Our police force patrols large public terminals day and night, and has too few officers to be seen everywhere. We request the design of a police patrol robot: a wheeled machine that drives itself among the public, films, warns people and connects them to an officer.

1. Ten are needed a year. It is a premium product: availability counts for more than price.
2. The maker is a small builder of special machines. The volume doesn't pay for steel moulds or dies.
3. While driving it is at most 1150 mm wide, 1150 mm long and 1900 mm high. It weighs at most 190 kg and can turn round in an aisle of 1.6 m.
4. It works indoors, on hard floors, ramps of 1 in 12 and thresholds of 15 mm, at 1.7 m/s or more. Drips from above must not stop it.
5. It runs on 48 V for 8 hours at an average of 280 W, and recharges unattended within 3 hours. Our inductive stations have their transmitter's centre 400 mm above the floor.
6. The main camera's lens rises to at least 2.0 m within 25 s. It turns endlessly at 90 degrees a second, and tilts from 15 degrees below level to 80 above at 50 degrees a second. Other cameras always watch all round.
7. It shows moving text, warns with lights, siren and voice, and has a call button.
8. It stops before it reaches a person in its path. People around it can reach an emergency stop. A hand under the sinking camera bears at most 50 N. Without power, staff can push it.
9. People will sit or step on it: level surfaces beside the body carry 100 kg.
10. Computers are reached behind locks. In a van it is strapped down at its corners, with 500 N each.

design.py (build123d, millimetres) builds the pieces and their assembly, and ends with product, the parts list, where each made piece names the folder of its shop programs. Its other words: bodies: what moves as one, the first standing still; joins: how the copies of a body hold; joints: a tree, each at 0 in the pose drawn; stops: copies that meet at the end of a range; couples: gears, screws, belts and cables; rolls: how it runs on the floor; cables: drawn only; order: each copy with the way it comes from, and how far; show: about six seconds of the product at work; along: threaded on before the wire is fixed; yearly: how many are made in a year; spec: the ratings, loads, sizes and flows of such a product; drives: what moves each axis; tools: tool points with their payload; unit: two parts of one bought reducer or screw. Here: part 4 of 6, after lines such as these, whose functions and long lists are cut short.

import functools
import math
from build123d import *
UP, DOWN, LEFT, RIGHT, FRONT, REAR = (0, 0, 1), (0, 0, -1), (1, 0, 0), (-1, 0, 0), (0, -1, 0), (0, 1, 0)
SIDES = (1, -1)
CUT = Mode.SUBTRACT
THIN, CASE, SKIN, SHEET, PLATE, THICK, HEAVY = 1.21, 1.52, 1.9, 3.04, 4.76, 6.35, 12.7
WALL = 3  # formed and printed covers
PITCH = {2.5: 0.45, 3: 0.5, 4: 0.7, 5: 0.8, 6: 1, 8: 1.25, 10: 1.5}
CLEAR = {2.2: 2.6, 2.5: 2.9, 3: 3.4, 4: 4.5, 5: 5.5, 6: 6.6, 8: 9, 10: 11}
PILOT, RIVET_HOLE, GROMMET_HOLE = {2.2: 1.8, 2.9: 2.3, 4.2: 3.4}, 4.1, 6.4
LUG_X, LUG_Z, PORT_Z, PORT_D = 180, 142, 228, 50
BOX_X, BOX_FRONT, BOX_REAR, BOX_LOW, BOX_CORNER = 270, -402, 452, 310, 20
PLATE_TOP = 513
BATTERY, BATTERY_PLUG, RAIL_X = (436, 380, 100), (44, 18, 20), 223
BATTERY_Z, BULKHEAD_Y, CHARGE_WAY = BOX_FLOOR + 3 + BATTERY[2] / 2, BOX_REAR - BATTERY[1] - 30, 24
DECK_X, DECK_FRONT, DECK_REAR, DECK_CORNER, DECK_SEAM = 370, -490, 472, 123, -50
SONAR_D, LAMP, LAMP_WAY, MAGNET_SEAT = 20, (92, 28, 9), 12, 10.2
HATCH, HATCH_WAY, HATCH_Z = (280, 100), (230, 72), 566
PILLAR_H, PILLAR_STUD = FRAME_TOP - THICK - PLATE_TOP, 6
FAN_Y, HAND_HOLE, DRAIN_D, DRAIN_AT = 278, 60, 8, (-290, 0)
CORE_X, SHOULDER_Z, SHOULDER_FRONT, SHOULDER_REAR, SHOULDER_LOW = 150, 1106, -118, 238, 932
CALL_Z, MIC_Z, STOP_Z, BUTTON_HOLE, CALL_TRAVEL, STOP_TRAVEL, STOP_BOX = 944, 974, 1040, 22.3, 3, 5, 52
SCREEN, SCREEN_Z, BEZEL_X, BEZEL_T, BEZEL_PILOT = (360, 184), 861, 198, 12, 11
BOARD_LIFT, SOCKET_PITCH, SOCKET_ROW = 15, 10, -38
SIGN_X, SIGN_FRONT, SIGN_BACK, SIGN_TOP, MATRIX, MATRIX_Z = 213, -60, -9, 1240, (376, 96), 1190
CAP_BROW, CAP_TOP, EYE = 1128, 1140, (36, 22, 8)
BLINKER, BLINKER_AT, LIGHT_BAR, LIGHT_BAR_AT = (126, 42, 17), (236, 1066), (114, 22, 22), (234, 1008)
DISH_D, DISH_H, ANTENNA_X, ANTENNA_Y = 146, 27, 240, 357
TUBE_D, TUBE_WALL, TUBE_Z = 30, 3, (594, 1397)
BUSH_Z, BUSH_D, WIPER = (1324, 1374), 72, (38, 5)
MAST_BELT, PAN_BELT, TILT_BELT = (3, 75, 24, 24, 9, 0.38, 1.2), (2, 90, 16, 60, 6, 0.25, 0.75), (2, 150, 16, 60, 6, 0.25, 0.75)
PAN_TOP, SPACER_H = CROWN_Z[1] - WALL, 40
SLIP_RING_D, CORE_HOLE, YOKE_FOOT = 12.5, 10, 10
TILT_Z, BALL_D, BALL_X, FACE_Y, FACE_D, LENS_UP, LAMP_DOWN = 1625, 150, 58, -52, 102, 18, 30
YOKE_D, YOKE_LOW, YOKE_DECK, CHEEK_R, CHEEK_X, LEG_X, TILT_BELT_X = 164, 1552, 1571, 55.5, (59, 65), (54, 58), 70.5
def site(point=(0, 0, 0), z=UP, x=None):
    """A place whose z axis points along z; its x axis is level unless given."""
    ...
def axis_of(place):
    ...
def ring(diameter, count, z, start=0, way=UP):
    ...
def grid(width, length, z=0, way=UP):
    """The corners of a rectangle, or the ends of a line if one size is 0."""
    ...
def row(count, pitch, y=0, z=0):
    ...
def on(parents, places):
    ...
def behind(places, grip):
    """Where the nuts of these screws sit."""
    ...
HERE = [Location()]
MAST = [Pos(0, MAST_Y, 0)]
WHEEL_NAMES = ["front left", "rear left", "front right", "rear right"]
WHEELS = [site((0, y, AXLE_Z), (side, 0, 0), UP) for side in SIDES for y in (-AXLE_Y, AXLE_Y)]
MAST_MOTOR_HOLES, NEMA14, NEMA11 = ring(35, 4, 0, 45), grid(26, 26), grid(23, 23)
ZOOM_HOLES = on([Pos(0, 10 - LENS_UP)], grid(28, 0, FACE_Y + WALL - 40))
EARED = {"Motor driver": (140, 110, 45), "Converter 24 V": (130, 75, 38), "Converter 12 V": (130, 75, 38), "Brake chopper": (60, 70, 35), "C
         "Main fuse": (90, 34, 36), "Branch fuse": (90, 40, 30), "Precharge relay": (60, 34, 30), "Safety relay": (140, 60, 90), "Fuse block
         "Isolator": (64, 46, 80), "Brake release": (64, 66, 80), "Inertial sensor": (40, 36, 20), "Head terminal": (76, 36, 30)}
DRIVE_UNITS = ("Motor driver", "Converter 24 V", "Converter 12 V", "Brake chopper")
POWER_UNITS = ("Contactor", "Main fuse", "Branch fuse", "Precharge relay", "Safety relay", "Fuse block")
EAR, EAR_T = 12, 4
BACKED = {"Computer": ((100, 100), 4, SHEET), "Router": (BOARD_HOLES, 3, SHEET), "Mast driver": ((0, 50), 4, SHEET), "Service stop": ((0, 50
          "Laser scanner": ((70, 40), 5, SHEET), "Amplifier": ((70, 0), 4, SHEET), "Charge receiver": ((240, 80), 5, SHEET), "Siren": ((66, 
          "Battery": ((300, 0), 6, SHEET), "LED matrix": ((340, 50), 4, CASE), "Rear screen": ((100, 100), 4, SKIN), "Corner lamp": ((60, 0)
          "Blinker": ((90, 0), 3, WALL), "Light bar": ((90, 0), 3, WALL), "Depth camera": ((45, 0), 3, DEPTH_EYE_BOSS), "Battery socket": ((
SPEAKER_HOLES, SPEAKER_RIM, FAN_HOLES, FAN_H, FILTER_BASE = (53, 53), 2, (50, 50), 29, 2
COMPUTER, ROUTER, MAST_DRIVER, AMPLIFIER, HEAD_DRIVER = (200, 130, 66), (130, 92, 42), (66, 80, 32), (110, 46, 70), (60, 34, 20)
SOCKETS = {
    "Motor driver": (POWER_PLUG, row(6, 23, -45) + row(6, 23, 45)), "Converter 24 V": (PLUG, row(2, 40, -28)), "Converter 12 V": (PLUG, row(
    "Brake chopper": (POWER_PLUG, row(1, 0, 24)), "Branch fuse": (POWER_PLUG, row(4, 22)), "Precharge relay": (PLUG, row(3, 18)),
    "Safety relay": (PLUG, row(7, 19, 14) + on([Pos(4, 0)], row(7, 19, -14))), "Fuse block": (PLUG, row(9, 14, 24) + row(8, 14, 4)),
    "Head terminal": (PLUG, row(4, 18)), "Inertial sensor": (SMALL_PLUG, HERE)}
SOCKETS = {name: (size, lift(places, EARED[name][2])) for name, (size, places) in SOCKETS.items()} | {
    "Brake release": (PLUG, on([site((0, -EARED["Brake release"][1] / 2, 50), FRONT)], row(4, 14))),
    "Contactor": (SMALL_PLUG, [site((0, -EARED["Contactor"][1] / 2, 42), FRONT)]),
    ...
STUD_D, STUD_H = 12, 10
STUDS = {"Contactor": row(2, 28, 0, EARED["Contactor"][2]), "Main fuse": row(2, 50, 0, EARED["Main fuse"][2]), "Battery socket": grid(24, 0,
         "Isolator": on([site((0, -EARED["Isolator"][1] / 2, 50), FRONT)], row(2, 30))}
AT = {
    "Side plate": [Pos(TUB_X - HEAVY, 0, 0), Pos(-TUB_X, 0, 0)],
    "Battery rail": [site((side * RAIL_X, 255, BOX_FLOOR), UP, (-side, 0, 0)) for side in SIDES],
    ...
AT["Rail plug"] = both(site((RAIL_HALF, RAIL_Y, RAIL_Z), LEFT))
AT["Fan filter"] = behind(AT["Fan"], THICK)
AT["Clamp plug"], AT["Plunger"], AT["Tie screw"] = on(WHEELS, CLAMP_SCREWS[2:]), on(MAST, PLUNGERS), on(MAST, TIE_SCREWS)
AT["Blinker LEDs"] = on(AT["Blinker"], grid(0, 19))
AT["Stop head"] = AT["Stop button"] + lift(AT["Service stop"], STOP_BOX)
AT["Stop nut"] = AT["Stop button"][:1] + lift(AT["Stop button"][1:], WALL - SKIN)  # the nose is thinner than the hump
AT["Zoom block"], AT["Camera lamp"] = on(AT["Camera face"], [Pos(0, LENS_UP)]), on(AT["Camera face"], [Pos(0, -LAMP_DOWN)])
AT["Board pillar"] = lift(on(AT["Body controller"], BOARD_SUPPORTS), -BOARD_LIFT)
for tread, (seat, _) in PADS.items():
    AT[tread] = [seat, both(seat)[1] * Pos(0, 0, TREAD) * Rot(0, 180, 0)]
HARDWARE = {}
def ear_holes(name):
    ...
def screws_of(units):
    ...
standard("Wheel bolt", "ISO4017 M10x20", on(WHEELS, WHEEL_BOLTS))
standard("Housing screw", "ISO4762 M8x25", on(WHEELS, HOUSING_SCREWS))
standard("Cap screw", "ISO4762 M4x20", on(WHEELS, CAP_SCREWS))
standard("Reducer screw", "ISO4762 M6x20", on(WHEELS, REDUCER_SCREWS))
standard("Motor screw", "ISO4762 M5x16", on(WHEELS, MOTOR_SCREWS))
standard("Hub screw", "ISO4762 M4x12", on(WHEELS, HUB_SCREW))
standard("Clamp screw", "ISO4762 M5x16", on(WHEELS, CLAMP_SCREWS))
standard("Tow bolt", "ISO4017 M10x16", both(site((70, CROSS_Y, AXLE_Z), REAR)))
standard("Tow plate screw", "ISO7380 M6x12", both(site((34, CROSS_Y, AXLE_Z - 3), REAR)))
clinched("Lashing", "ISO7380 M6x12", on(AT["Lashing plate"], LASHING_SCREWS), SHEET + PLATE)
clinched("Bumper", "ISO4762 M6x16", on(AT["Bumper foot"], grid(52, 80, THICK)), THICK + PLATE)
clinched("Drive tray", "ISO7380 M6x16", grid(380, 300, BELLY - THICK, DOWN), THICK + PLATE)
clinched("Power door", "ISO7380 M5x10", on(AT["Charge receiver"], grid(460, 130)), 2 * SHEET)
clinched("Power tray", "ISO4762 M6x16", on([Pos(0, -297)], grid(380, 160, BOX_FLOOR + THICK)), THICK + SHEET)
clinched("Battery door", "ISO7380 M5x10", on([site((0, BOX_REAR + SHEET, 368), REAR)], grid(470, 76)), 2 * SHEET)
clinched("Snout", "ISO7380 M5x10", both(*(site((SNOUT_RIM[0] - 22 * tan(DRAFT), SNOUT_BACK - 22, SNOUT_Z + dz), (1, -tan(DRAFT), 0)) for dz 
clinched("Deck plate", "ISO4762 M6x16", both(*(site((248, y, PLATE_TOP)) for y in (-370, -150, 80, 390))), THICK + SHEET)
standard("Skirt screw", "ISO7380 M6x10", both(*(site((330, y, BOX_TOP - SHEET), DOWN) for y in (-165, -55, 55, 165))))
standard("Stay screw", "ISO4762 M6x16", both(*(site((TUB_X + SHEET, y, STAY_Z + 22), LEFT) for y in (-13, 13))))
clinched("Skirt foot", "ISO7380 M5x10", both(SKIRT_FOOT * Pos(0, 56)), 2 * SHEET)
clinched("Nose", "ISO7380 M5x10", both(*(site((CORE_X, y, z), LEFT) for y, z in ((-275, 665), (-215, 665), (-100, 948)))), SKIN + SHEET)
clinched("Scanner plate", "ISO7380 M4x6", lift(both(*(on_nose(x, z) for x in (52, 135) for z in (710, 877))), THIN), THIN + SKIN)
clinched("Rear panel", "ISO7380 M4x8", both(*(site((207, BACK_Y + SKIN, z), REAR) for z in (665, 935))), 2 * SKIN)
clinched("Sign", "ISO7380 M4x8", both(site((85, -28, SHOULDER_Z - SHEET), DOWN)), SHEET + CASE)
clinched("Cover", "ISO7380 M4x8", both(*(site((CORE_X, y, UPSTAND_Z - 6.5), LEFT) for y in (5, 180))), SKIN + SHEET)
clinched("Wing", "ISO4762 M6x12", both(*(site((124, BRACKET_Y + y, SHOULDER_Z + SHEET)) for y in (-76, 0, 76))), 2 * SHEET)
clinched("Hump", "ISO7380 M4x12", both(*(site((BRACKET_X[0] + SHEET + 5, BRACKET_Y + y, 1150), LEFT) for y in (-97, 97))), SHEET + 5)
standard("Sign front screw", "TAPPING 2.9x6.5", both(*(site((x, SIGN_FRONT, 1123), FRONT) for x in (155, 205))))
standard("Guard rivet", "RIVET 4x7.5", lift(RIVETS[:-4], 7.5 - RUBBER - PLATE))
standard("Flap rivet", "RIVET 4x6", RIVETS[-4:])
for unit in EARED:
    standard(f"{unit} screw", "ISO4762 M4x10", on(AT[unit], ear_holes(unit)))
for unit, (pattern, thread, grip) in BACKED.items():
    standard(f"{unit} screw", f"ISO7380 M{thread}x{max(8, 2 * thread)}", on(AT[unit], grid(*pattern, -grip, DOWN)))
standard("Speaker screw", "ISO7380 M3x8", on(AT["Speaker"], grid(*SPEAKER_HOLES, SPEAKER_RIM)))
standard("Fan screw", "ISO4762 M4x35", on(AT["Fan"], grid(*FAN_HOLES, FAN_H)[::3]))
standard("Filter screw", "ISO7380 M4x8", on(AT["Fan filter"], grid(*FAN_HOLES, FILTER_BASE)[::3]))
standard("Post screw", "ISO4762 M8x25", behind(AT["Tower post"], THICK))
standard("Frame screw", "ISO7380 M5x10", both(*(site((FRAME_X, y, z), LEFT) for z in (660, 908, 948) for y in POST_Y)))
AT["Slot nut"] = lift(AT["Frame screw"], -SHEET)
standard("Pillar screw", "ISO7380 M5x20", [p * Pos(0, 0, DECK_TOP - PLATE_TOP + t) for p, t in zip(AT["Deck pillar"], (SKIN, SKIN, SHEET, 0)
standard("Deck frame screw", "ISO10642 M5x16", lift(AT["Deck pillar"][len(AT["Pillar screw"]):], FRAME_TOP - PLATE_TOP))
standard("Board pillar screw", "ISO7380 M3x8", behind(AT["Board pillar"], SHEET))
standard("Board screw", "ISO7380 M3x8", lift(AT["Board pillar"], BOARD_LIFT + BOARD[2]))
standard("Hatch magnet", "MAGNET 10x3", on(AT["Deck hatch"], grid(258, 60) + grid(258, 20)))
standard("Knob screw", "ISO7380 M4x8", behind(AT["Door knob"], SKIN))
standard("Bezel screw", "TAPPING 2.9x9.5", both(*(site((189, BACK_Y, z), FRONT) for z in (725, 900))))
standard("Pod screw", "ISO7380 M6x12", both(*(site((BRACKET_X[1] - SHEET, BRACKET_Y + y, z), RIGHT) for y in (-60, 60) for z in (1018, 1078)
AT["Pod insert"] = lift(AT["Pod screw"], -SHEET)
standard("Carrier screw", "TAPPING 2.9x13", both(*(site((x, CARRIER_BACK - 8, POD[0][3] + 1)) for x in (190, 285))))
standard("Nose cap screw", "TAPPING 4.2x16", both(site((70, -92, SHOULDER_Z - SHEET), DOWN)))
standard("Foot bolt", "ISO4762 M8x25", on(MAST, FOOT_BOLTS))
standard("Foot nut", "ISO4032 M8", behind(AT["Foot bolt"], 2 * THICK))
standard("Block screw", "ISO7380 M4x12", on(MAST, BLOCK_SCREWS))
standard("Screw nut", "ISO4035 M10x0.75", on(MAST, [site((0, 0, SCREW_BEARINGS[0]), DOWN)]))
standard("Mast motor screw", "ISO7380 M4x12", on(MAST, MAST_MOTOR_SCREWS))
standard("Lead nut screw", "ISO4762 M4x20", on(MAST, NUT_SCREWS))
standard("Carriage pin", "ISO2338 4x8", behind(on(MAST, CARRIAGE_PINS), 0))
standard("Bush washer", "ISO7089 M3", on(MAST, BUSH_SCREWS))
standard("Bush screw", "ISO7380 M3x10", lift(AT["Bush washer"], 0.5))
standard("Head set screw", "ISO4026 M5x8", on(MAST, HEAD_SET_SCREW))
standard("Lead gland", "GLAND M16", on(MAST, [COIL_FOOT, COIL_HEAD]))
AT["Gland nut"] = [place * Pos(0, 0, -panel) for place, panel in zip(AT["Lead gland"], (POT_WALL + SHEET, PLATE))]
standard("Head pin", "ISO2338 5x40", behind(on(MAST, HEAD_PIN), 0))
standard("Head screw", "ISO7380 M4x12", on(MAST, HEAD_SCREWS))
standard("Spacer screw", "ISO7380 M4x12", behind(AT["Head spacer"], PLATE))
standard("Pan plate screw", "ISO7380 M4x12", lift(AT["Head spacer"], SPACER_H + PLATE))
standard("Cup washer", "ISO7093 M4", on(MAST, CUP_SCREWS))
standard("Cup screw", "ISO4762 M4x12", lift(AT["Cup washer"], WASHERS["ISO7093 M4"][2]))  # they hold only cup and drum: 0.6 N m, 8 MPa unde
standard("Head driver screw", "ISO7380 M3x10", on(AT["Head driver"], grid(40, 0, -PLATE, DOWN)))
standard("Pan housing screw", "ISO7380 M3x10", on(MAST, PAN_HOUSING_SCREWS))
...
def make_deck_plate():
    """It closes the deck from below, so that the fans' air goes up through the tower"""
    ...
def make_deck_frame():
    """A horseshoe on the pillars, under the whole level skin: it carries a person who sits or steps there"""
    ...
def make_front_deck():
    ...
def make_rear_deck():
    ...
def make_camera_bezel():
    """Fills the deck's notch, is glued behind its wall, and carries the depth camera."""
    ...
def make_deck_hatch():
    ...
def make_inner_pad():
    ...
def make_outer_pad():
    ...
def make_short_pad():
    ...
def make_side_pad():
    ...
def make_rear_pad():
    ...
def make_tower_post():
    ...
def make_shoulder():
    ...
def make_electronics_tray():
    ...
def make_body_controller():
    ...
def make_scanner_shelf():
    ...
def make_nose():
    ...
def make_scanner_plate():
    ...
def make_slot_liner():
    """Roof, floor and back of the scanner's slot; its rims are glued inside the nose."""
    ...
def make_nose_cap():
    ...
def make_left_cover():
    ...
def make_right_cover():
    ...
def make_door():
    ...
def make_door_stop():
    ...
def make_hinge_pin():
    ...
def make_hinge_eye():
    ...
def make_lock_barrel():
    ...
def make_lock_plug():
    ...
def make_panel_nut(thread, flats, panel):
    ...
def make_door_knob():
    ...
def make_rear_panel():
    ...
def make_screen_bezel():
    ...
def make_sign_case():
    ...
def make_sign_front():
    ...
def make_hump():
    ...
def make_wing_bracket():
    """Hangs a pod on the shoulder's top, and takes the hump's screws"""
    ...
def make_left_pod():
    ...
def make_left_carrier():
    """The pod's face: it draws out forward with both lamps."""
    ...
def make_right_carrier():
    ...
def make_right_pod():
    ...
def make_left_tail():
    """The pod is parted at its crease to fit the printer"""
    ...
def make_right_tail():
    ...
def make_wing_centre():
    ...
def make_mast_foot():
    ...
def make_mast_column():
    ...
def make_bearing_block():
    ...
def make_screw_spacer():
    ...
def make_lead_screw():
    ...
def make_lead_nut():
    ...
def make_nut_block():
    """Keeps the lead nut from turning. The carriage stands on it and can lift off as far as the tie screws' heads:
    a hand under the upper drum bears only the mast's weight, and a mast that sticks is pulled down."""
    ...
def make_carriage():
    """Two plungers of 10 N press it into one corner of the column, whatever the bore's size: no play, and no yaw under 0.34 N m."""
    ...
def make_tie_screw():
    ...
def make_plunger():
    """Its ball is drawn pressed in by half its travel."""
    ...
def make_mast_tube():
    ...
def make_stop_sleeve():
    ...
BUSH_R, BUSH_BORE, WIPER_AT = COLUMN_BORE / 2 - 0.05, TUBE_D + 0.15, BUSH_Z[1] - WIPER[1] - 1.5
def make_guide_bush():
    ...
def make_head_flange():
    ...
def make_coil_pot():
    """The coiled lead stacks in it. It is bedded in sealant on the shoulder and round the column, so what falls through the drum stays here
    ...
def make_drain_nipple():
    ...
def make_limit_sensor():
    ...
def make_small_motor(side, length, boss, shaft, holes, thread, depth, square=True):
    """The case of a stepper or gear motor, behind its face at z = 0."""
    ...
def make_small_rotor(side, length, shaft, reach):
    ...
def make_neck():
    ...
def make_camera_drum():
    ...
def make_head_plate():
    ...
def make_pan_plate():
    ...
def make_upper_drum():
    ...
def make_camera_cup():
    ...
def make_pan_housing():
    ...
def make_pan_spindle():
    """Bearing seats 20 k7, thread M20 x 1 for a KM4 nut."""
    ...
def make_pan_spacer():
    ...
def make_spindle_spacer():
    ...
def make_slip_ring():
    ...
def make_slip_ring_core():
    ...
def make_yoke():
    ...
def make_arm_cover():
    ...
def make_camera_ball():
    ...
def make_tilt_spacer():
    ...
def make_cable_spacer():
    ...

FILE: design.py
# The drive trunnion is threaded M8, the cable trunnion M15 x 1
TRUNNION_AT, TRUNNION_WAY, TRUNNION_SEAT, TRUNNION_FLAT, TRUNNION_SLOT = BALL_X - 8, 11, 7.98, (3.5, CHEEK_X[1] + 2), (1.6, 1.2)
TRUNNION = [(3.2, TRUNNION_AT), (4, TRUNNION_AT + 0.8), (4, CHEEK_X[1]), (5.25, CHEEK_X[1])]
TRUNNION_RELIEF = (6.4, BALL_X + 0.2, BALL_X + 2.2)
CABLE_AT, TRUNNION_NUT = BALL_X - 11, (18, BALL_X - 7)
CABLE_TRUNNION = [(6.8, CABLE_AT), (7.5, CABLE_AT + 0.7), (7.5, CHEEK_X[1]), (8.8, CHEEK_X[1])]
CABLE_RELIEF = (13.4, TRUNNION_NUT[1] + 1.5, TRUNNION_NUT[1] + 3.5)
DRIVE_END, CABLE_END = TILT_BELT_X + 4.5, CHEEK_X[1] + 2.4


def make_drive_trunnion():
    with BuildPart() as part:
        turned([(0, TRUNNION_AT), *TRUNNION, (TRUNNION[-1][0], CHEEK_X[1] + 1), (0, CHEEK_X[1] + 1)])
        relief(*TRUNNION_RELIEF)
        rod(TRUNNION_SEAT, CHEEK_X[1] + 1, DRIVE_END)
        block(TRUNNION_FLAT[0], 6, -4, 4, TRUNNION_FLAT[1], DRIVE_END, CUT)  # flat for the pulley's set screw
    return part.part


def make_cable_trunnion():
    """The zoom block's lead passes with its plug on."""
    with BuildPart() as part:
        turned([(0, CABLE_AT), *CABLE_TRUNNION, (CABLE_TRUNNION[-1][0], CABLE_END), (0, CABLE_END)])
        relief(*CABLE_RELIEF)
        bore(TRUNNION_WAY, CABLE_AT, CABLE_END)
        block(-TRUNNION_SLOT[0] / 2, TRUNNION_SLOT[0] / 2, -10, 10, CABLE_END - TRUNNION_SLOT[1], CABLE_END, CUT)  # driver slot
    return part.part


def make_camera_face():
    """Glued to the zoom block, with which it draws out of the ball."""
    with BuildPart() as part:
        rod(FACE_D, 0, WALL)
        bore(44.5, 0, WALL, [Pos(0, LENS_UP)])
        bore(16.3, 0, WALL, [Pos(0, -LAMP_DOWN)])
    return part.part


def make_zoom_block():
    with BuildPart() as part:
        turned([(0, -20), (23.8, -20), (23.8, 0), (22, 0), (22, WALL), (18, WALL), (15, 0), (8, 1.5, "arc"), (0, 2)])
        block(-24, 24, -32, 20, FACE_Y + WALL - 40, -12)
        bore(3, 0, 6, ZOOM_HOLES)
        sockets("Zoom block")
    return part.part


def make_camera_lamp():
    with BuildPart() as part:
        turned([(0, -10), (10, -10), (10, 0), (8, 0), (8, WALL), (4, WALL + 0.8, "arc"), (0, WALL + 1)])
    return part.part


# ---------------------------------------------------------------- Bought electrics

def back_holes(name):
    pattern, thread, _ = BACKED[name]
    bore(thread, 0, thread + 4, grid(*pattern))


def sockets(name):
    if name in SOCKETS:
        (width, high, deep), places = SOCKETS[name]
        prism(symmetric([(width / 2, -high / 2), (width / 2, high / 2), (width / 6, high / 2), (width / 6, 0.7 * high)]), -deep, 0, places, CUT)


def fins(width, length, top, depth):
    block(-2.5, 2.5, -length / 2, length / 2, top - depth, top, CUT, [Pos(10 * k, 0) for k in range(1 - int(width / 20), int(width / 20))])


def make_eared(name):
    width, length, high = EARED[name]
    with BuildPart() as part:
        pad(width + 2 * EAR, min(length, 60) - 6, 4, 0, EAR_T)
        if name == "Contactor":
            rod(length, 0, high)
        else:
            pad(width, length, 3, 0, high)
        if name in STUDS:
            rod(STUD_D, 0, STUD_H, STUDS[name])
        if name in DRIVE_UNITS:
            fins(width, length - 44, high, 12)
        elif name == "Fuse block":
            block(-2.5, 2.5, -30, -12, high, high + 8, at=row(16, 8))
        elif name == "Isolator":
            knob = [site((0, length / 2, HATCH_Z - PLATE_TOP), REAR)]
            rod(44, 0, 6, knob)
            pad(44, 10, 4, 6, 20, knob)
        elif name == "Brake release":
            switch, reset = on([site((0, length / 2, HATCH_Z - PLATE_TOP), REAR)], row(2, 30))
            rod(24, 0, 4, [switch, reset])
            pad(22, 6, 2, 4, 14, [switch])
        bore(CLEAR[4], -EAR_T, 0, ear_holes(name))
        sockets(name)
    return part.part


def make_cased(name, width, length, high, finned=False):
    with BuildPart() as part:
        pad(width, length, 1 if name == "Rear screen" else 4, 0, high)
        if finned:
            fins(width, length, high, 10)
        if name == "Charge receiver":
            bore(CHARGE_WAY + 6, 0, 2)
        back_holes(name)
        sockets(name)
    return part.part


def make_battery():
    width, length, high = BATTERY
    with BuildPart() as part:
        pad(width, high, 4, 0, length)
        chamfer(part.edges().group_by(Axis.Z)[-1], 3)
        pad(*BATTERY_PLUG[:2], 3, length, length + BATTERY_PLUG[2], [Pos(AT["Battery socket"][0].position.X, 0)])
        pad(130, 64, 10, 0, 36, mode=CUT)  # sunk pull handle, and a grip in each side
        rod(14, -65, 65, [site((0, 0, 8), LEFT)])
        pad(110, 30, 10, -25, 0, [site((side * width / 2, 15, length / 2), (side, 0, 0), UP) for side in SIDES], CUT)
        back_holes("Battery")
    return part.part


def make_battery_socket():
    width, high, deep = BATTERY_PLUG
    mouth = BOX_REAR - BATTERY[1] - BULKHEAD_Y - 1
    with BuildPart() as part:
        pad(90, 34, 4, 0, 10)
        pad(width + 12, high + 12, 4, 0, mouth)
        pad(width + 0.6, high + 0.6, 3, mouth - deep, mouth, mode=CUT)
        chamfer(part.faces().sort_by(Axis.Z)[-1].inner_wires()[0].edges(), 3)
        rod(STUD_D, 0, STUD_H, STUDS["Battery socket"])
        back_holes("Battery socket")
    return part.part


def make_siren():
    mouth = [Pos(0, PORT_Z - AT["Siren"][0].position.Z)]
    with BuildPart() as part:
        pad(84, 20, 8, 0, 12)
        rod(76, 0, 34, mouth)
        bore(48, 0, 18, mouth)
        rod(20, 4, 18, mouth)
        back_holes("Siren")
    return part.part


def make_speaker():
    with BuildPart() as part:
        pad(66, 66, 6, 0, SPEAKER_RIM)
        turned([(0, 2), (30, 2), (18, 19), (22.5, 19), (22.5, 33), (0, 33)])
        turned([(0, 0), (27, 0), (8, 12), (0, 9)], CUT)
        bore(3.6, 0, 2, grid(*SPEAKER_HOLES))
    return part.part


def make_fan():
    """With its finger guard."""
    with BuildPart() as part:
        pad(60, 60, 4, 0, FAN_H)
        bore(57, 0, FAN_H)
        rod(28, 2, 27)
        block(10, 29, -1.5, 1.5, 0, 4, at=ring(0, 4, 0))
        block(12, 27, -0.6, 0.6, -9, 9, at=on(ring(0, 7, 16), [Rot(35, 0, 0)]))
        block(-0.8, 0.8, -29, 29, FAN_H - 1.5, FAN_H, at=[Pos(x, 0) for x in range(-21, 22, 6)])
        bore(4.3, 0, FAN_H, grid(*FAN_HOLES))
    return part.part


def make_fan_filter():
    """Under the deck plate; its grid unclips from below for a new mat"""
    with BuildPart() as part:
        pad(62, 62, 4, 0, 6)
        bore(56, 0, 6)
        block(-0.8, 0.8, -29, 29, 4.5, 6, at=row(7, 7))
        bore(CLEAR[4], 0, 6, grid(*FAN_HOLES))
        bore(8.4, FILTER_BASE, 6, grid(*FAN_HOLES))
    return part.part


def make_sonar():
    with BuildPart() as part:
        turned([(0, -24), (SONAR_D / 2 - 1, -24), (SONAR_D / 2, -22), (SONAR_D / 2, 0), (12.5, 0), (11.5, 2), (8, 2), (8, 1.2), (0, 1.2)])
    return part.part


def make_corner_lamp():
    with BuildPart() as part:
        pad(*LAMP[:2], LAMP[1] / 2, 0, LAMP[2])
        fillet(part.edges().group_by(Axis.Z)[-1], 5)
        back_holes("Corner lamp")
    return part.part


def make_pod_lamp(name, size):
    with BuildPart() as part:
        pad(*size[:2], 5.5, 0, size[2])
        back_holes(name)
    return part.part


def make_led_row(seat):
    with BuildPart() as part:
        pad(104, 11, 5.5, seat, seat + 1)
        with Locations(*[(17.5 * k - 43.75, 0, seat + 2) for k in range(6)]):
            Cone(5.2, 3.5, 2)
    return part.part


def make_light_bar():
    with BuildPart() as part:
        add([make_pod_lamp("Light bar", LIGHT_BAR), make_led_row(LIGHT_BAR[2])])
    return part.part


def make_led_matrix():
    depth = SIGN_BACK - CASE - SIGN_FRONT
    with BuildPart() as part:
        pad(MATRIX[0] - 8, MATRIX[1] - 8, 3, 0, depth - 16)
        block(-MATRIX[0] / 2, MATRIX[0] / 2, -MATRIX[1] / 2, MATRIX[1] / 2, depth - 16, depth)
        block(-MATRIX[0] / 2, MATRIX[0] / 2, -0.6, 0.6, depth - 1, depth, CUT, [Pos(0, k * MATRIX[1] / 16) for k in range(-7, 8)])  # louvres between the rows
        back_holes("LED matrix")
    return part.part


def make_light_sensor():
    with BuildPart() as part:
        pad(*EYE[:2], 1, -CASE, 0)
        pad(EYE[0] + 6, EYE[1] + 6, 2, -EYE[2], -CASE)
    return part.part


def make_laser_scanner():
    with BuildPart() as part:
        pad(100, 100, 14, 0, 96)
        turned([(0, 96), (49, 96), (44, 146), (46, 146), (46, 152), (0, 152)])
        back_holes("Laser scanner")
        sockets("Laser scanner")
    return part.part


def make_drum_camera():
    with BuildPart() as part:
        pad(36, 30, 2, 0, 1.6)
        rod(14, -9, 0)
        block(-8, 8, -10, 10, 1.6, 8)
        bore(CLEAR[2.2], 0, 2, grid(28, 0))
        sockets("Drum camera")
    return part.part


def make_satellite_antenna():
    with BuildPart() as part:
        turned([(0, -12), (8, -12), (8, 0), (DISH_D / 2 - 3, 0), (DISH_D / 2 - 3, 2), (DISH_D / 2, 2), (DISH_D / 2, 5), (38, DISH_H - 5.6, "arc"), (0, DISH_H)])
    return part.part


def make_radio_antenna():
    with BuildPart() as part:
        turned([(0, -12), (8, -12), (8, 0), (66, 0), (65, 8), (58, 32), (50, 45, "arc"), (36, 51), (4, 52), (3, 56), (0, 56)])
    return part.part


def make_rear_camera():
    with BuildPart() as part:
        pad(30, 20, 3, 0, 16)
        rod(8, -8, 0)
        rod(11, 10, 13, [site((0, 0, 8), REAR)])
    return part.part


def make_button_body(collar, high, deep):
    """For a 22.3 panel hole."""
    with BuildPart() as part:
        turned([(0, -deep), (10, -deep), (10, -14), (11, -14), (11, 0), (collar / 2, 0), (collar / 2, high - 1), (collar / 2 - 1, high), (8.55, high), (8.55, -8), (0, -8)])
    return part.part


def make_call_key():
    with BuildPart() as part:
        rod(17, -8 + CALL_TRAVEL, 3.3)
    return part.part


def make_stop_head(across=30):
    with BuildPart() as part:
        turned([(0, -8 + STOP_TRAVEL), (8.5, -8 + STOP_TRAVEL), (8.5, 14), (across / 2, 14), (across / 2, 23), (across / 4, 25.25, "arc"), (0, 26)])
    return part.part


def make_service_stop():
    with BuildPart() as part:
        pad(66, 68, 6, 0, STOP_BOX)
        rod(29.5, STOP_BOX, STOP_BOX + 8)
        rod(12, STOP_BOX, STOP_BOX + 3, [Pos(22, 23)])  # reset key
        bore(17.1, STOP_BOX - 8, STOP_BOX + 8)
        back_holes("Service stop")
    return part.part


def make_microphone():
    with BuildPart() as part:
        rod(14, 0, 8)
    return part.part


def make_grommet(hole, panel, way=0):
    with BuildPart() as part:
        rod(hole, 0, panel)
        rod(hole + 2.6, panel, panel + 1.5)
        rod(hole + 1.6, -1.5, 0)  # the smaller lip is pushed through the hole
        if way:
            bore(way, -2, panel + 2)
    return part.part


def make_home_sensor():
    with BuildPart() as part:
        pad(12, 10, 1, 0, 4)
    return part.part


def make_head_driver():
    with BuildPart() as part:
        pad(*HEAD_DRIVER[:2], 3, 0, HEAD_DRIVER[2])
        bore(3, 0, 7, grid(40, 0))
        sockets("Head driver")
    return part.part


# ---------------------------------------------------------------- Assembly

def copies(piece, places):
    return [place * piece for place in places]


def hardware(name):
    return copies(make_standard(HARDWARE[name]), AT[name])


if __name__ == "__main__":
    assembly = Compound(children=[
        *copies(make_side_plate(), AT["Side plate"]),  # Side plate
        Location() * make_front_cross_plate(),  # Front cross plate-1
        Location() * make_rear_cross_plate(),  # Rear cross plate-1
        Location() * make_tub_floor(),  # Tub floor-1
        Location() * make_chassis_box(),  # Chassis box-1
        Location() * make_front_wall(),  # Front wall-1
        Location() * make_rear_wall(),  # Rear wall-1
        *copies(make_battery_rail(), AT["Battery rail"]),  # Battery rail
        Location() * make_battery_door(),  # Battery door-1
        *copies(make_lashing_plate(), AT["Lashing plate"]),  # Lashing plate
        *copies(make_tow_plate(), AT["Tow plate"]),  # Tow plate
        Location() * make_front_housing(),  # Front housing-1
        *copies(make_bumper_rail(), AT["Bumper rail"]),  # Bumper rail
        *copies(make_bumper_arm(), AT["Bumper arm"]),  # Bumper arm
        *copies(make_bumper_foot(), AT["Bumper foot"]),  # Bumper foot
        Location() * make_left_guard(),  # Left guard-1
        Location() * make_right_guard(),  # Right guard-1
        *copies(make_front_flap(), AT["Front flap"]),  # Front flap
        *copies(make_corner_flap(), AT["Corner flap"]),  # Corner flap
        *copies(make_side_flap(), AT["Side flap"]),  # Side flap
        *copies(make_skirt(), AT["Skirt"]),  # Skirt
        Location() * make_drive_tray(),  # Drive tray-1
        Location() * make_power_tray(),  # Power tray-1
        *copies(make_axle(), WHEELS),  # Axle
        *copies(make_coupling(), WHEELS),  # Coupling
        *copies(make_bearing_housing(), WHEELS),  # Bearing housing
        *copies(make_bearing_cap(), WHEELS),  # Bearing cap
        *copies(make_inner_spacer(), WHEELS),  # Inner spacer
        *copies(make_outer_spacer(), WHEELS),  # Outer spacer
        *copies(make_rim_shield(), WHEELS),  # Rim shield
        Location() * make_deck_plate(),  # Deck plate-1
        Location() * make_front_deck(),  # Front deck-1
        Location() * make_rear_deck(),  # Rear deck-1
        Location() * make_camera_bezel(),  # Camera bezel-1
        *copies(make_deck_hatch(), AT["Deck hatch"]),  # Deck hatch
        *copies(make_inner_pad(), AT["Inner pad"]),  # Inner pad
        *copies(make_outer_pad(), AT["Outer pad"]),  # Outer pad
        *copies(make_side_pad(), AT["Side pad"]),  # Side pad
        *copies(make_rear_pad(), AT["Rear pad"]),  # Rear pad
        *copies(make_tower_post(), AT["Tower post"]),  # Tower post
        Location() * make_shoulder(),  # Shoulder-1
        *copies(make_electronics_tray(), AT["Electronics tray"]),  # Electronics tray
        Location() * make_scanner_shelf(),  # Scanner shelf-1
        Location() * make_nose(),  # Nose-1
        Location() * make_scanner_plate(),  # Scanner plate-1
        Location() * make_slot_liner(),  # Slot liner-1
        Location() * make_nose_cap(),  # Nose cap-1
        Location() * make_left_cover(),  # Left cover-1
        Location() * make_right_cover(),  # Right cover-1
        *copies(make_door(), AT["Door"]),  # Door
        *copies(make_door_stop(), AT["Door stop"]),  # Door stop
        Location() * make_rear_panel(),  # Rear panel-1
        Location() * make_screen_bezel(),  # Screen bezel-1
        Location() * make_sign_case(),  # Sign case-1
        Location() * make_sign_front(),  # Sign front-1
        Location() * make_hump(),  # Hump-1
        Location() * make_left_pod(),  # Left pod-1
        Location() * make_right_pod(),  # Right pod-1
        Location() * make_left_tail(),  # Left tail-1
        Location() * make_right_tail(),  # Right tail-1
        Location() * make_wing_centre(),  # Wing centre-1
        *copies(make_mast_foot(), MAST),  # Mast foot
        *copies(make_mast_column(), MAST),  # Mast column
        *copies(make_bearing_block(), MAST),  # Bearing block
        *copies(make_carriage(), MAST),  # Carriage
        *copies(make_mast_tube(), MAST),  # Mast tube
        *copies(make_stop_sleeve(), MAST),  # Stop sleeve
        *copies(make_guide_bush(), MAST),  # Guide bush
        *copies(make_head_flange(), MAST),  # Head flange
        *copies(make_neck(), MAST),  # Neck
        *copies(make_camera_drum(), MAST),  # Camera drum
        *copies(make_head_plate(), MAST),  # Head plate
        *copies(make_pan_plate(), MAST),  # Pan plate
        *copies(make_upper_drum(), MAST),  # Upper drum
        *copies(make_camera_cup(), MAST),  # Camera cup
        *copies(make_pan_housing(), MAST),  # Pan housing
        *copies(make_pan_spindle(), MAST),  # Pan spindle
        *copies(make_pan_spacer(), MAST),  # Pan spacer
        *copies(make_yoke(), MAST),  # Yoke
        *copies(make_arm_cover(), AT["Arm cover"]),  # Arm cover
        *copies(make_camera_ball(), MAST),  # Camera ball
        *copies(make_camera_face(), AT["Camera face"]),  # Camera face
        *copies(make_tilt_spacer(), AT["Tilt spacer"]),  # Tilt spacer
        *copies(make_drive_trunnion(), AT["Drive trunnion"]),  # Drive trunnion
        *copies(make_cable_trunnion(), AT["Cable trunnion"]),  # Cable trunnion
        *copies(make_body_controller(), AT["Body controller"]),  # Body controller
        Location() * make_power_door(),  # Power door-1
        *copies(make_skirt_stay(), AT["Skirt"]),  # Skirt stay
        Location() * make_battery_stop(),  # Battery stop-1
        Location() * make_deck_frame(),  # Deck frame-1
        *copies(make_short_pad(), AT["Short pad"]),  # Short pad
        *copies(make_wing_bracket(), AT["Wing bracket"]),  # Wing bracket
        Location() * make_left_carrier(),  # Left carrier-1
        Location() * make_right_carrier(),  # Right carrier-1

        *copies(make_nut_block(), MAST),  # Nut block
        *copies(make_screw_spacer(), MAST),  # Screw spacer
        *copies(make_coil_pot(), MAST),  # Coil pot
        *copies(make_spindle_spacer(), MAST),  # Spindle spacer
        *copies(make_cable_spacer(), AT["Cable spacer"]),  # Cable spacer
        *copies(make_tyre(), WHEELS),  # Tyre
        *copies(make_rim(), WHEELS),  # Rim
        *copies(make_hub_cap(), WHEELS),  # Hub cap
        *copies(make_bearing("6205", False), AT["Wheel bearing outer"]),  # Wheel bearing outer
        *copies(make_bearing("6205", True), AT["Wheel bearing outer"]),  # Wheel bearing inner
        *copies(make_shaft_seal(), WHEELS),  # Shaft seal
        *copies(make_shaft_nut(25, 38, 32, 7), AT["Axle nut"]),  # Axle nut
        *copies(make_axle_key(), WHEELS),  # Axle key
        *copies(make_wheel_motor(), WHEELS),  # Wheel motor
        *copies(make_wheel_rotor(), WHEELS),  # Wheel rotor
        *copies(make_wheel_brake(), WHEELS),  # Wheel brake
        *copies(make_wheel_encoder(), WHEELS),  # Wheel encoder
        *copies(make_reducer(), WHEELS),  # Reducer
        *copies(make_reducer_sun(), WHEELS),  # Reducer sun
        *copies(make_reducer_carrier(), WHEELS),  # Reducer carrier
        *copies(make_rail_plug(), AT["Rail plug"]),  # Rail plug
        *copies(make_contact_edge(), AT["Contact edge"]),  # Contact edge
        *copies(make_battery(), AT["Battery"]),  # Battery
        *copies(make_cased("Charge receiver", 300, 120, 80), AT["Charge receiver"]),  # Charge receiver
        *copies(make_eared("Motor driver"), AT["Motor driver"]),  # Motor driver
        *copies(make_eared("Converter 24 V"), AT["Converter 24 V"]),  # Converter 24 V
        *copies(make_eared("Converter 12 V"), AT["Converter 12 V"]),  # Converter 12 V
        *copies(make_eared("Contactor"), AT["Contactor"]),  # Contactor
        *copies(make_eared("Main fuse"), AT["Main fuse"]),  # Main fuse
        *copies(make_eared("Safety relay"), AT["Safety relay"]),  # Safety relay
        *copies(make_eared("Fuse block"), AT["Fuse block"]),  # Fuse block
        *copies(make_eared("Isolator"), AT["Isolator"]),  # Isolator
        *copies(make_eared("Inertial sensor"), AT["Inertial sensor"]),  # Inertial sensor
        *copies(make_eared("Branch fuse"), AT["Branch fuse"]),  # Branch fuse
        *copies(make_eared("Precharge relay"), AT["Precharge relay"]),  # Precharge relay
        *copies(make_eared("Brake chopper"), AT["Brake chopper"]),  # Brake chopper
        *copies(make_eared("Brake release"), AT["Brake release"]),  # Brake release
        *copies(make_eared("Head terminal"), AT["Head terminal"]),  # Head terminal
        *copies(make_battery_socket(), AT["Battery socket"]),  # Battery socket
        *copies(make_grommet(CHARGE_WAY, SHEET, 20), behind(AT["Charge receiver"], 0)),  # Charge grommet
        *copies(make_clamp_plug(), AT["Clamp plug"]),  # Clamp plug
        *copies(make_fan_filter(), AT["Fan filter"]),  # Fan filter
        *copies(make_plunger(), AT["Plunger"]),  # Plunger
        *copies(make_drain_nipple(), AT["Drain nipple"]),  # Drain nipple
        *copies(make_siren(), AT["Siren"]),  # Siren
        *copies(make_speaker(), AT["Speaker"]),  # Speaker
        *copies(make_fan(), AT["Fan"]),  # Fan
        *copies(make_pillar(10, PILLAR_H, 5, PILLAR_STUD), AT["Deck pillar"]),  # Deck pillar
        *copies(make_sonar(), AT["Sonar"]),  # Sonar
        *copies(make_corner_lamp(), AT["Corner lamp"]),  # Corner lamp
        *copies(make_cased("Depth camera", 90, 25, 25), AT["Depth camera"]),  # Depth camera
        *copies(make_slot_nut(), AT["Slot nut"]),  # Slot nut
        *copies(make_cased("Computer", *COMPUTER, True), AT["Computer"]),  # Computer
        *copies(make_cased("Router", *ROUTER), AT["Router"]),  # Router
        *copies(make_cased("Mast driver", *MAST_DRIVER), AT["Mast driver"]),  # Mast driver
        *copies(make_service_stop(), AT["Service stop"]),  # Service stop
        *copies(make_stop_head(), AT["Stop head"][2:]),  # Service stop head
        *copies(make_pillar(5.5, BOARD_LIFT, 3), AT["Board pillar"]),  # Board pillar
        *copies(make_laser_scanner(), AT["Laser scanner"]),  # Laser scanner
        *copies(make_cased("Amplifier", *AMPLIFIER, True), AT["Amplifier"]),  # Amplifier
        *copies(make_button_body(29, 3, 32), AT["Call button"]),  # Call button
        *copies(make_call_key(), AT["Call button"]),  # Call key
        *copies(make_panel_nut(22, 25, SKIN), AT["Call button"]),  # Call nut
        *copies(make_microphone(), AT["Microphone"]),  # Microphone
        *copies(make_hinge_pin(), AT["Hinge pin"]),  # Hinge pin
        *copies(make_hinge_eye(), AT["Hinge pin"]),  # Hinge eye
        *copies(make_lock_barrel(), AT["Lock barrel"]),  # Lock barrel
        *copies(make_lock_plug(), AT["Lock barrel"]),  # Lock plug
        *copies(make_panel_nut(16, 19, SKIN), AT["Lock barrel"]),  # Lock nut
        *copies(make_door_knob(), AT["Door knob"]),  # Door knob
        *copies(make_cased("Rear screen", *SCREEN, BEZEL_T), AT["Rear screen"]),  # Rear screen
        *copies(make_led_matrix(), AT["LED matrix"]),  # LED matrix
        *copies(make_light_sensor(), AT["Light sensor"]),  # Light sensor
        *copies(make_button_body(29.5, 8, 40), AT["Stop button"]),  # Stop button
        *copies(make_stop_head(40), AT["Stop button"]),  # Stop head
        *copies(make_panel_nut(22, 27, WALL), AT["Stop nut"]),  # Stop nut
        *copies(make_pod_lamp("Blinker", BLINKER), AT["Blinker"]),  # Blinker
        *copies(make_led_row(BLINKER[2]), AT["Blinker LEDs"]),  # Blinker LEDs
        *copies(make_light_bar(), AT["Light bar"]),  # Light bar
        *copies(make_satellite_antenna(), AT["Satellite antenna"]),  # Satellite antenna
        *copies(make_radio_antenna(), AT["Radio antenna"]),  # Radio antenna
        *copies(make_rear_camera(), AT["Rear camera"]),  # Rear camera
        *copies(make_bearing("6000", False), AT["Screw bearing outer"]),  # Screw bearing outer
        *copies(make_bearing("6000", True), AT["Screw bearing outer"]),  # Screw bearing inner
        *copies(make_lead_screw(), MAST),  # Lead screw
        *copies(make_lead_nut(), MAST),  # Lead nut
        *copies(make_tie_screw(), AT["Tie screw"]),  # Tie screw
        *copies(make_sleeve(TUBE_D, WIPER[0], WIPER_AT, WIPER_AT + WIPER[1], 0.8), MAST),  # Wiper
        *copies(make_small_motor(42, 124, 22, 8, MAST_MOTOR_HOLES, 4, 8, False), AT["Mast motor"]),  # Mast motor
        *copies(make_small_rotor(42, 124, 8, 22), AT["Mast motor"]),  # Mast rotor
        *copies(make_pulley(MAST_BELT, False, 8, 16, 7, 4), AT["Mast pulley"]),  # Mast pulley
        *copies(make_belt(MAST_BELT), AT["Mast belt"]),  # Mast belt
        *copies(make_limit_sensor(), AT["Limit sensor"]),  # Limit sensor
        *copies(make_drum_camera(), AT["Drum camera"]),  # Drum camera
        *copies(make_pillar(8, SPACER_H, 4), AT["Head spacer"]),  # Head spacer
        *copies(make_head_driver(), AT["Head driver"]),  # Head driver
        *copies(make_bearing("6804", False), AT["Pan bearing outer"]),  # Pan bearing outer
        *copies(make_bearing("6804", True), AT["Pan bearing outer"]),  # Pan bearing inner
        *copies(make_shaft_nut(20, 32, 26, 6), AT["Spindle nut"]),  # Spindle nut
        *copies(make_small_motor(35, 28, 22, 5, NEMA14, 3, 4), AT["Pan motor"]),  # Pan motor
        *copies(make_small_rotor(35, 28, 5, 22), AT["Pan motor"]),  # Pan rotor
        *copies(make_small_motor(28, 32, 22, 5, NEMA11, 2.5, 2.5), AT["Tilt motor"]),  # Tilt motor
        *copies(make_small_rotor(28, 32, 5, 20), AT["Tilt motor"]),  # Tilt rotor
        *copies(make_pulley(PAN_BELT, False, 5, 13, 6, 3), AT["Motor pulley"]),  # Motor pulley
        *copies(make_pulley(PAN_BELT, True, 20.03, 32, 7, 3), AT["Pan pulley"]),  # Pan pulley
        *copies(make_pulley(TILT_BELT, True, 8, 0, 0, 3), AT["Tilt pulley"]),  # Tilt pulley
        *copies(make_belt(PAN_BELT), AT["Pan belt"]),  # Pan belt
        *copies(make_belt(TILT_BELT), AT["Tilt belt"]),  # Tilt belt
        *copies(make_slip_ring(), MAST),  # Slip ring
        *copies(make_slip_ring_core(), MAST),  # Slip ring core
        *copies(make_bearing("688", False), AT["Tilt bearing outer"]),  # Tilt bearing outer
        *copies(make_bearing("688", True), AT["Tilt bearing outer"]),  # Tilt bearing inner
        *copies(make_bearing("6802", False), AT["Cable bearing outer"]),  # Cable bearing outer
        *copies(make_bearing("6802", True), AT["Cable bearing outer"]),  # Cable bearing inner
        *copies(make_sleeve(TRUNNION_WAY - 1, TRUNNION_WAY + 0.1, CABLE_AT, CABLE_END, 0.1), AT["Cable trunnion"]),  # Cable sleeve
        *copies(make_panel_nut(15, TRUNNION_NUT[0], -TRUNNION_NUT[1]), AT["Cable trunnion"]),  # Trunnion nut
        *copies(make_grommet(CORE_HOLE, PLATE, 5.8), AT["Core grommet"]),  # Core grommet
        *copies(make_grommet(HAND_HOLE, THICK), AT["Blanking grommet"]),  # Blanking grommet
        *copies(make_panel_nut(16, 19, 0), AT["Gland nut"]),  # Gland nut
        *copies(make_grommet(GROMMET_HOLE, PLATE, 4.2), AT["Grommet"]),  # Grommet
        *copies(make_home_sensor(), AT["Home sensor"]),  # Home sensor
        *copies(make_zoom_block(), AT["Zoom block"]),  # Zoom block
        *copies(make_camera_lamp(), AT["Camera lamp"]),  # Camera lamp
        *hardware("Wheel bolt"),  # Wheel bolt
        *hardware("Housing screw"),  # Housing screw
        *hardware("Cap screw"),  # Cap screw
        *hardware("Reducer screw"),  # Reducer screw
        *hardware("Motor screw"),  # Motor screw
        *hardware("Hub screw"),  # Hub screw
        *hardware("Tow bolt"),  # Tow bolt
        *hardware("Lashing screw"),  # Lashing screw
        *hardware("Lashing nut"),  # Lashing nut
        *hardware("Bumper screw"),  # Bumper screw
        *hardware("Bumper nut"),  # Bumper nut
        *hardware("Drive tray screw"),  # Drive tray screw
        *hardware("Drive tray nut"),  # Drive tray nut
        *hardware("Power door screw"),  # Power door screw
        *hardware("Power door nut"),  # Power door nut
        *hardware("Power tray screw"),  # Power tray screw
        *hardware("Power tray nut"),  # Power tray nut
        *hardware("Battery door screw"),  # Battery door screw
        *hardware("Battery door nut"),  # Battery door nut
        *hardware("Snout screw"),  # Snout screw
        *hardware("Snout nut"),  # Snout nut
        *hardware("Deck plate screw"),  # Deck plate screw
        *hardware("Deck plate nut"),  # Deck plate nut
        *hardware("Skirt screw"),  # Skirt screw
        *hardware("Stay screw"),  # Stay screw
        *hardware("Nose screw"),  # Nose screw
        *hardware("Nose nut"),  # Nose nut
        *hardware("Scanner plate screw"),  # Scanner plate screw
        *hardware("Scanner plate nut"),  # Scanner plate nut
        *hardware("Rear panel screw"),  # Rear panel screw
        *hardware("Rear panel nut"),  # Rear panel nut
        *hardware("Sign screw"),  # Sign screw
        *hardware("Sign nut"),  # Sign nut
        *hardware("Guard rivet"),  # Guard rivet
        *hardware("Flap rivet"),  # Flap rivet
        *hardware("Motor driver screw"),  # Motor driver screw
        *hardware("Converter 24 V screw"),  # Converter 24 V screw
        *hardware("Converter 12 V screw"),  # Converter 12 V screw
        *hardware("Contactor screw"),  # Contactor screw
        *hardware("Main fuse screw"),  # Main fuse screw
        *hardware("Safety relay screw"),  # Safety relay screw
        *hardware("Fuse block screw"),  # Fuse block screw
        *hardware("Isolator screw"),  # Isolator screw
        *hardware("Inertial sensor screw"),  # Inertial sensor screw
        *hardware("Computer screw"),  # Computer screw
        *hardware("Router screw"),  # Router screw
        *hardware("Mast driver screw"),  # Mast driver screw
        *hardware("Service stop screw"),  # Service stop screw
        *hardware("Laser scanner screw"),  # Laser scanner screw
        *hardware("Amplifier screw"),  # Amplifier screw
        *hardware("Charge receiver screw"),  # Charge receiver screw
        *hardware("Siren screw"),  # Siren screw
        *hardware("Battery screw"),  # Battery screw
        *hardware("LED matrix screw"),  # LED matrix screw
        *hardware("Rear screen screw"),  # Rear screen screw
        *hardware("Corner lamp screw"),  # Corner lamp screw
        *hardware("Blinker screw"),  # Blinker screw
        *hardware("Light bar screw"),  # Light bar screw
        *hardware("Depth camera screw"),  # Depth camera screw
        *hardware("Speaker screw"),  # Speaker screw
        *hardware("Fan screw"),  # Fan screw
        *hardware("Post screw"),  # Post screw
        *hardware("Frame screw"),  # Frame screw
        *hardware("Pillar screw"),  # Pillar screw
        *hardware("Board pillar screw"),  # Board pillar screw
        *hardware("Board screw"),  # Board screw
        *hardware("Hatch magnet"),  # Hatch magnet
        *hardware("Knob screw"),  # Knob screw
        *hardware("Bezel screw"),  # Bezel screw
        *hardware("Pod screw"),  # Pod screw
        *copies(make_insert(6, 10), AT["Pod insert"]),  # Pod insert
        *hardware("Nose cap screw"),  # Nose cap screw
        *hardware("Hump screw"),  # Hump screw
        *hardware("Foot bolt"),  # Foot bolt
        *hardware("Foot nut"),  # Foot nut
        *hardware("Block screw"),  # Block screw
        *hardware("Screw nut"),  # Screw nut
        *hardware("Mast motor screw"),  # Mast motor screw
        *hardware("Lead nut screw"),  # Lead nut screw
        *hardware("Carriage pin"),  # Carriage pin
        *hardware("Bush washer"),  # Bush washer
        *hardware("Bush screw"),  # Bush screw
        *hardware("Head set screw"),  # Head set screw
        *hardware("Lead gland"),  # Lead gland
        *hardware("Head pin"),  # Head pin
        *hardware("Head screw"),  # Head screw
        *hardware("Spacer screw"),  # Spacer screw
        *hardware("Cup screw"),  # Cup screw
        *hardware("Head driver screw"),  # Head driver screw
        *hardware("Pan housing screw"),  # Pan housing screw
        *hardware("Pan motor screw"),  # Pan motor screw
        *hardware("Tilt motor screw"),  # Tilt motor screw
        *hardware("Tilt stop pin"),  # Tilt stop pin
        *hardware("Yoke screw"),  # Yoke screw
        *hardware("Arm screw"),  # Arm screw
        *hardware("Zoom screw"),  # Zoom screw
        *copies(make_insert(8, 8), AT["Ball insert"]),  # Ball insert
        *hardware("Neck screw"),  # Neck screw
        *hardware("Drum screw"),  # Drum screw
        *hardware("Drum camera screw"),  # Drum camera screw
        *hardware("Home magnet"),  # Home magnet
        *hardware("Mast set screw"),  # Mast set screw
        *hardware("Motor set screw"),  # Motor set screw
        *hardware("Axis set screw"),  # Axis set screw
        *hardware("Clamp screw"),  # Clamp screw
        *hardware("Tow plate screw"),  # Tow plate screw
        *hardware("Skirt foot screw"),  # Skirt foot screw
        *hardware("Skirt foot nut"),  # Skirt foot nut
        *hardware("Cover screw"),  # Cover screw
        *hardware("Cover nut"),  # Cover nut
        *hardware("Wing screw"),  # Wing screw
        *hardware("Wing nut"),  # Wing nut
        *hardware("Hump nut"),  # Hump nut
        *hardware("Sign front screw"),  # Sign front screw
        *hardware("Filter screw"),  # Filter screw
        *hardware("Deck frame screw"),  # Deck frame screw
        *hardware("Carrier screw"),  # Carrier screw
        *hardware("Pan plate screw"),  # Pan plate screw
        *hardware("Cup washer"),  # Cup washer
        *hardware("Brake chopper screw"),  # Brake chopper screw
        *hardware("Branch fuse screw"),  # Branch fuse screw
        *hardware("Precharge relay screw"),  # Precharge relay screw
        *hardware("Brake release screw"),  # Brake release screw
        *hardware("Head terminal screw"),  # Head terminal screw
        *hardware("Battery socket screw"),  # Battery socket screw
    ])


# ---------------------------------------------------------------- Product

AL5052, AL6061, AL6063, STEEL, INOX = "aluminium 5052-H32", "aluminium 6061-T6", "aluminium 6063-T6", "mild steel S235", "stainless steel 303"
POM, EPDM = "acetal (POM)", "rubber EPDM"
WHITE, BLACK, GLOSS, GRIP = "#f1f0ec paint", "#202226 paint", "#121214 paint", "#5c5c60 rubber"
SERVO = "brushless servo motor 60 mm, 48 V 400 W, 1.27 N m, 3000 rpm, with spring brake 2 N m and encoder 1024 lines"
REDUCER = "planetary reducer, two stages, 32:1, 45 N m rated, 72 peak, keyed shaft 20"
LEAD_SCREW = "lead screw Tr16 x 4 with machined end and bronze flange nut"
GEAR_MOTOR = "planetary gear motor 42 mm, 24 V 60 W, 450 rpm, 0.8 N m, encoder"
PAN_STEPPER, TILT_STEPPER = "NEMA stepper motor 14, 35 x 28, shaft 5 with flat, 0.12 N m", "NEMA stepper motor 11, 28 x 32, shaft 5 with flat, 0.06 N m"
SLIP_RING = "capsule slip ring 12.5 mm, 18 ways, 2 A, with Ethernet"
STOP, STOP_STATION = "emergency stop button 22 mm, 40 mm palm head, twist release, 2 NC", "emergency stop station, low 30 mm head, 2 NC, with reset key"
CALL = "vandal-proof push button 22 mm, momentary, with red ring"
HINGE, LOCK = "weld-on pivot hinge, aluminium, pin 5", "cam lock 16 x 16 with cranked cam"
FLASHER, FLOOD = "LED warning light, 12 LEDs, 24 V 6 W", "LED light bar, 6 LEDs, 24 V 4 W"


def made(folder, material, finish, **more):
    return {"folder": folder, "material": material, "finish": finish, **more}


def bought(name, material, finish, grams, **more):
    return {"bought": name, "material": material, "finish": finish, "grams": grams, **more}


def thread(d, z0, z1, pitch=None, male=False, place=Location()):
    return {"male": male, "d": d, "pitch": pitch or PITCH[d], "from": list((place * Pos(0, 0, z0)).position), "to": list((place * Pos(0, 0, z1)).position)}


def tapped(d, places, depth):
    return [thread(d, 0, depth, place=place) for place in places]


def back_threads(name):
    pattern, d, _ = BACKED[name]
    return tapped(d, grid(*pattern), d + 4)


def every(*names):
    return [f"{name}-{k + 1}" for name in names for k in range(len(AT.get(name, HERE)))]


def nth(k, count, *names):
    """The copies that belong to wheel, door or side number k."""
    return [f"{name}-{k * count + j + 1}" for name in names for j in range(count)]


def place_of(copy):
    name, number = copy.rsplit("-", 1)
    return AT[name][int(number) - 1]


def put(what, way=UP, travel=150):
    return {"put": [what] if isinstance(what, str) else what, "from": [round(v, 6) for v in way], "travel": travel}


def lead_in(names, *moves):
    return {"put": names, "path": [list(move) for move in moves]}


def fit(names, travel=40, sense=1):
    """Steps that bring each copy in along its own axis."""
    ways = {}
    for name in names:
        ways.setdefault(tuple(round(v * sense, 6) + 0 for v in axis_of(place_of(name))), []).append(name)
    return [put(some, way, travel) for way, some in ways.items()]


def group(name, first, *steps):
    return {"group": name, "steps": [{"put": [first] if isinstance(first, str) else first}, *steps]}


def joined(how, host, names):
    return [[name, host, how] for name in names]


def wheel_steps(k):
    out = axis_of(WHEELS[k])
    axle, reducer, drive = (f"{WHEEL_NAMES[k]} {part}" for part in ("axle", "reducer", "drive"))
    inner, outer = ([f"Wheel bearing {race}-{2 * k + j}" for race in ("inner", "outer")] for j in (1, 2))
    return [
        group(axle, nth(k, 1, "Bearing cap"), put(nth(k, 1, "Shaft seal"), out), put(nth(k, 1, "Axle"), out), put(outer, -out), put(nth(k, 1, "Inner spacer", "Outer spacer"), -out),
              put(inner, -out), put(nth(k, 1, "Axle nut"), -out), put(nth(k, 1, "Axle key"))),
        group(reducer, nth(k, 1, "Reducer", "Reducer sun", "Reducer carrier"), put(nth(k, 1, "Coupling"), out), *fit(nth(2 * k, 2, "Clamp screw"))),
        group(drive, nth(k, 1, "Bearing housing"), put("@" + axle, out), *fit(nth(k, 4, "Cap screw"), 60), put("@" + reducer, -out), *fit(nth(k, 4, "Reducer screw"), 110),
              *fit(nth(2 * k + 1, 2, "Clamp screw"), 80), *fit(nth(k, 2, "Clamp plug"), 50), put(nth(k, 1, "Wheel motor", "Wheel rotor", "Wheel brake", "Wheel encoder"), -out),
              *fit(nth(k, 4, "Motor screw"), 150), *fit(nth(k, 1, "Hub screw"), 70)),
        put("@" + drive, out, 320), *(lead_in(nth(2 * k + j, 3, "Housing screw"), out * 30, Plane(WHEELS[k]).y_dir * 60 * side, out * 200) for j, side in enumerate(SIDES)),
    ]


def cover_steps(k):
    cover, out = ("Left cover", "Right cover")[k], Vector(SIDES[k], 0, 0)
    return [
        group(cover.lower(), f"{cover}-1", put(nth(k, 1, "Door stop"), -out), put(nth(k, 1, "Door"), out), put(nth(k, 2, "Hinge pin", "Hinge eye"), -out), *fit(nth(k, 2, "Rear panel nut")),
              put(nth(k, 1, "Lock barrel"), out), put(nth(k, 1, "Lock nut"), -out), put(nth(k, 1, "Lock plug"), -out), *fit(nth(k, 1, "Door knob")), *fit(nth(k, 1, "Knob screw"))),
        put("@" + cover.lower(), out, 300), *fit(nth(k, 2, "Cover screw"), 130), *fit(nth(2 * k, 2, "Pillar screw"), 400),
    ]


def pod_steps(k):
    side = ("Left", "Right")[k]
    pod, lamps, bracket = (f"{side.lower()} {part}" for part in ("pod", "lamps", "bracket"))
    return [
        group(lamps, f"{side} carrier-1", put(nth(k, 1, "Blinker") + nth(k, 2, "Blinker LEDs"), FRONT), put(nth(k, 1, "Light bar"), FRONT), *fit(nth(k, 2, "Blinker screw", "Light bar screw"))),
        group(bracket, nth(k, 1, "Wing bracket"), *fit(nth(k, 2, "Hump nut"))),
        group(pod, f"{side} pod-1", *fit(nth(k, 4, "Pod insert")), put("@" + bracket, (-SIDES[k], 0, 0)), *fit(nth(k, 4, "Pod screw")), put("@" + lamps, FRONT), *fit(nth(k, 2, "Carrier screw"))),
    ]


def on_end(end, *names):
    """The copies that lie ahead of the deck's seam, or behind it."""
    return [name for name in every(*names) if (place_of(name).position.Y - DECK_SEAM) * end > 0]


def deck_steps(end):
    return [*fit(on_end(end, "Sonar")), *fit(on_end(end, "Corner lamp")), *fit(on_end(end, "Corner lamp screw"))]


SHELF_NUTS = [name for name in every("Nose nut") if place_of(name).position.Z < SHOULDER_LOW]
SHOULDER_NUTS = [name for name in every("Nose nut", "Cover nut", "Wing nut") if name not in SHELF_NUTS]
SHOULDER_SCREWS = [name for name in every("Frame screw") if place_of(name).position.Z > SHOULDER_LOW]
GUARD_FLAPS = every("Front flap", "Corner flap") + nth(0, 2, "Side flap")

# The belts are endless and go on over a loose pulley, the tyres are levered over the rims' lips,
# and a lock's plug comes in its barrel and takes its cam afterwards
ORDER = [
    # The welded chassis
    {"put": ["Tub floor-1"]}, *fit(every("Drive tray nut")), put("Side plate-1", LEFT), put("Side plate-2", RIGHT),
    group("front cross plate", "Front cross plate-1", *fit(on_end(-1, "Lashing nut", "Bumper nut"))), put("@front cross plate", FRONT),
    group("rear cross plate", "Rear cross plate-1", *fit(on_end(1, "Lashing nut"))), put("@rear cross plate", REAR),
    group("chassis box", "Chassis box-1", *fit(every("Power tray nut", "Deck plate nut"), 20)), put("@chassis box"), put(every("Battery rail"), UP, 250), put("Battery stop-1", UP, 250),
    group("front wall", "Front wall-1", *fit(every("Snout nut"), 20)), put("@front wall", FRONT),
    put("Rear wall-1", REAR), *fit(every("Battery door nut", "Power door nut"), 20), *fit(["Grommet-1"]),
    lead_in(["Tow plate-1"], (0, -200, 0), (0, 0, 400)), *fit(every("Tow plate screw", "Tow bolt")), lead_in(["Siren-1"], (0, 200, 0), (0, 0, 400)), *fit(every("Siren screw")),
    *fit(every("Lashing plate")), *fit(every("Lashing screw")), lead_in(["Battery socket-1"], (0, 100, 0), (0, 0, 250)), *fit(every("Battery socket screw")),
    *(group(f"stay {k + 1}", nth(k, 1, "Skirt stay"), *fit(nth(k, 1, "Skirt foot nut"))) for k in range(2)), put("@stay 1", LEFT), put("@stay 2", RIGHT), *fit(every("Stay screw"), 200),
    # Drives and power
    *(step for k in range(4) for step in wheel_steps(k)),
    group("drive tray", "Drive tray-1", put(every(*DRIVE_UNITS)), *fit(every(*screws_of(DRIVE_UNITS)), 70)),
    put("@drive tray", DOWN), *fit(every("Drive tray screw")),
    group("power tray", "Power tray-1", put(every(*POWER_UNITS)), *fit(every(*screws_of(POWER_UNITS)), 110)),
    put("@power tray", FRONT, 300), *fit(every("Power tray screw")),
    group("power door", "Power door-1", put("Charge grommet-1", REAR, 40), put("Charge receiver-1", FRONT), *fit(every("Charge receiver screw"))),
    put("@power door", FRONT), *fit(every("Power door screw"), 120), put("Front housing-1", FRONT), *fit(every("Snout screw")),
    put("Battery-1", REAR, 450), put("Battery door-1", REAR), *fit(every("Battery door screw", "Battery screw")),
    # The mast
    group("lead nut", "Nut block-1", put("Lead nut-1", DOWN), *fit(every("Lead nut screw"))),
    group("mast tube", "Carriage-1", *fit(every("Plunger")), put("@lead nut", DOWN), *fit(every("Tie screw"), 120), put("Mast tube-1"), *fit(every("Carriage pin"), sense=-1),
          put("Stop sleeve-1", UP, 800)),  # it slides down the column, and the screw is turned into its nut
    group("bearing block", "Bearing block-1", put(nth(0, 1, "Screw bearing inner", "Screw bearing outer"), DOWN), put("Screw spacer-1"), put(nth(1, 1, "Screw bearing inner", "Screw bearing outer"))),
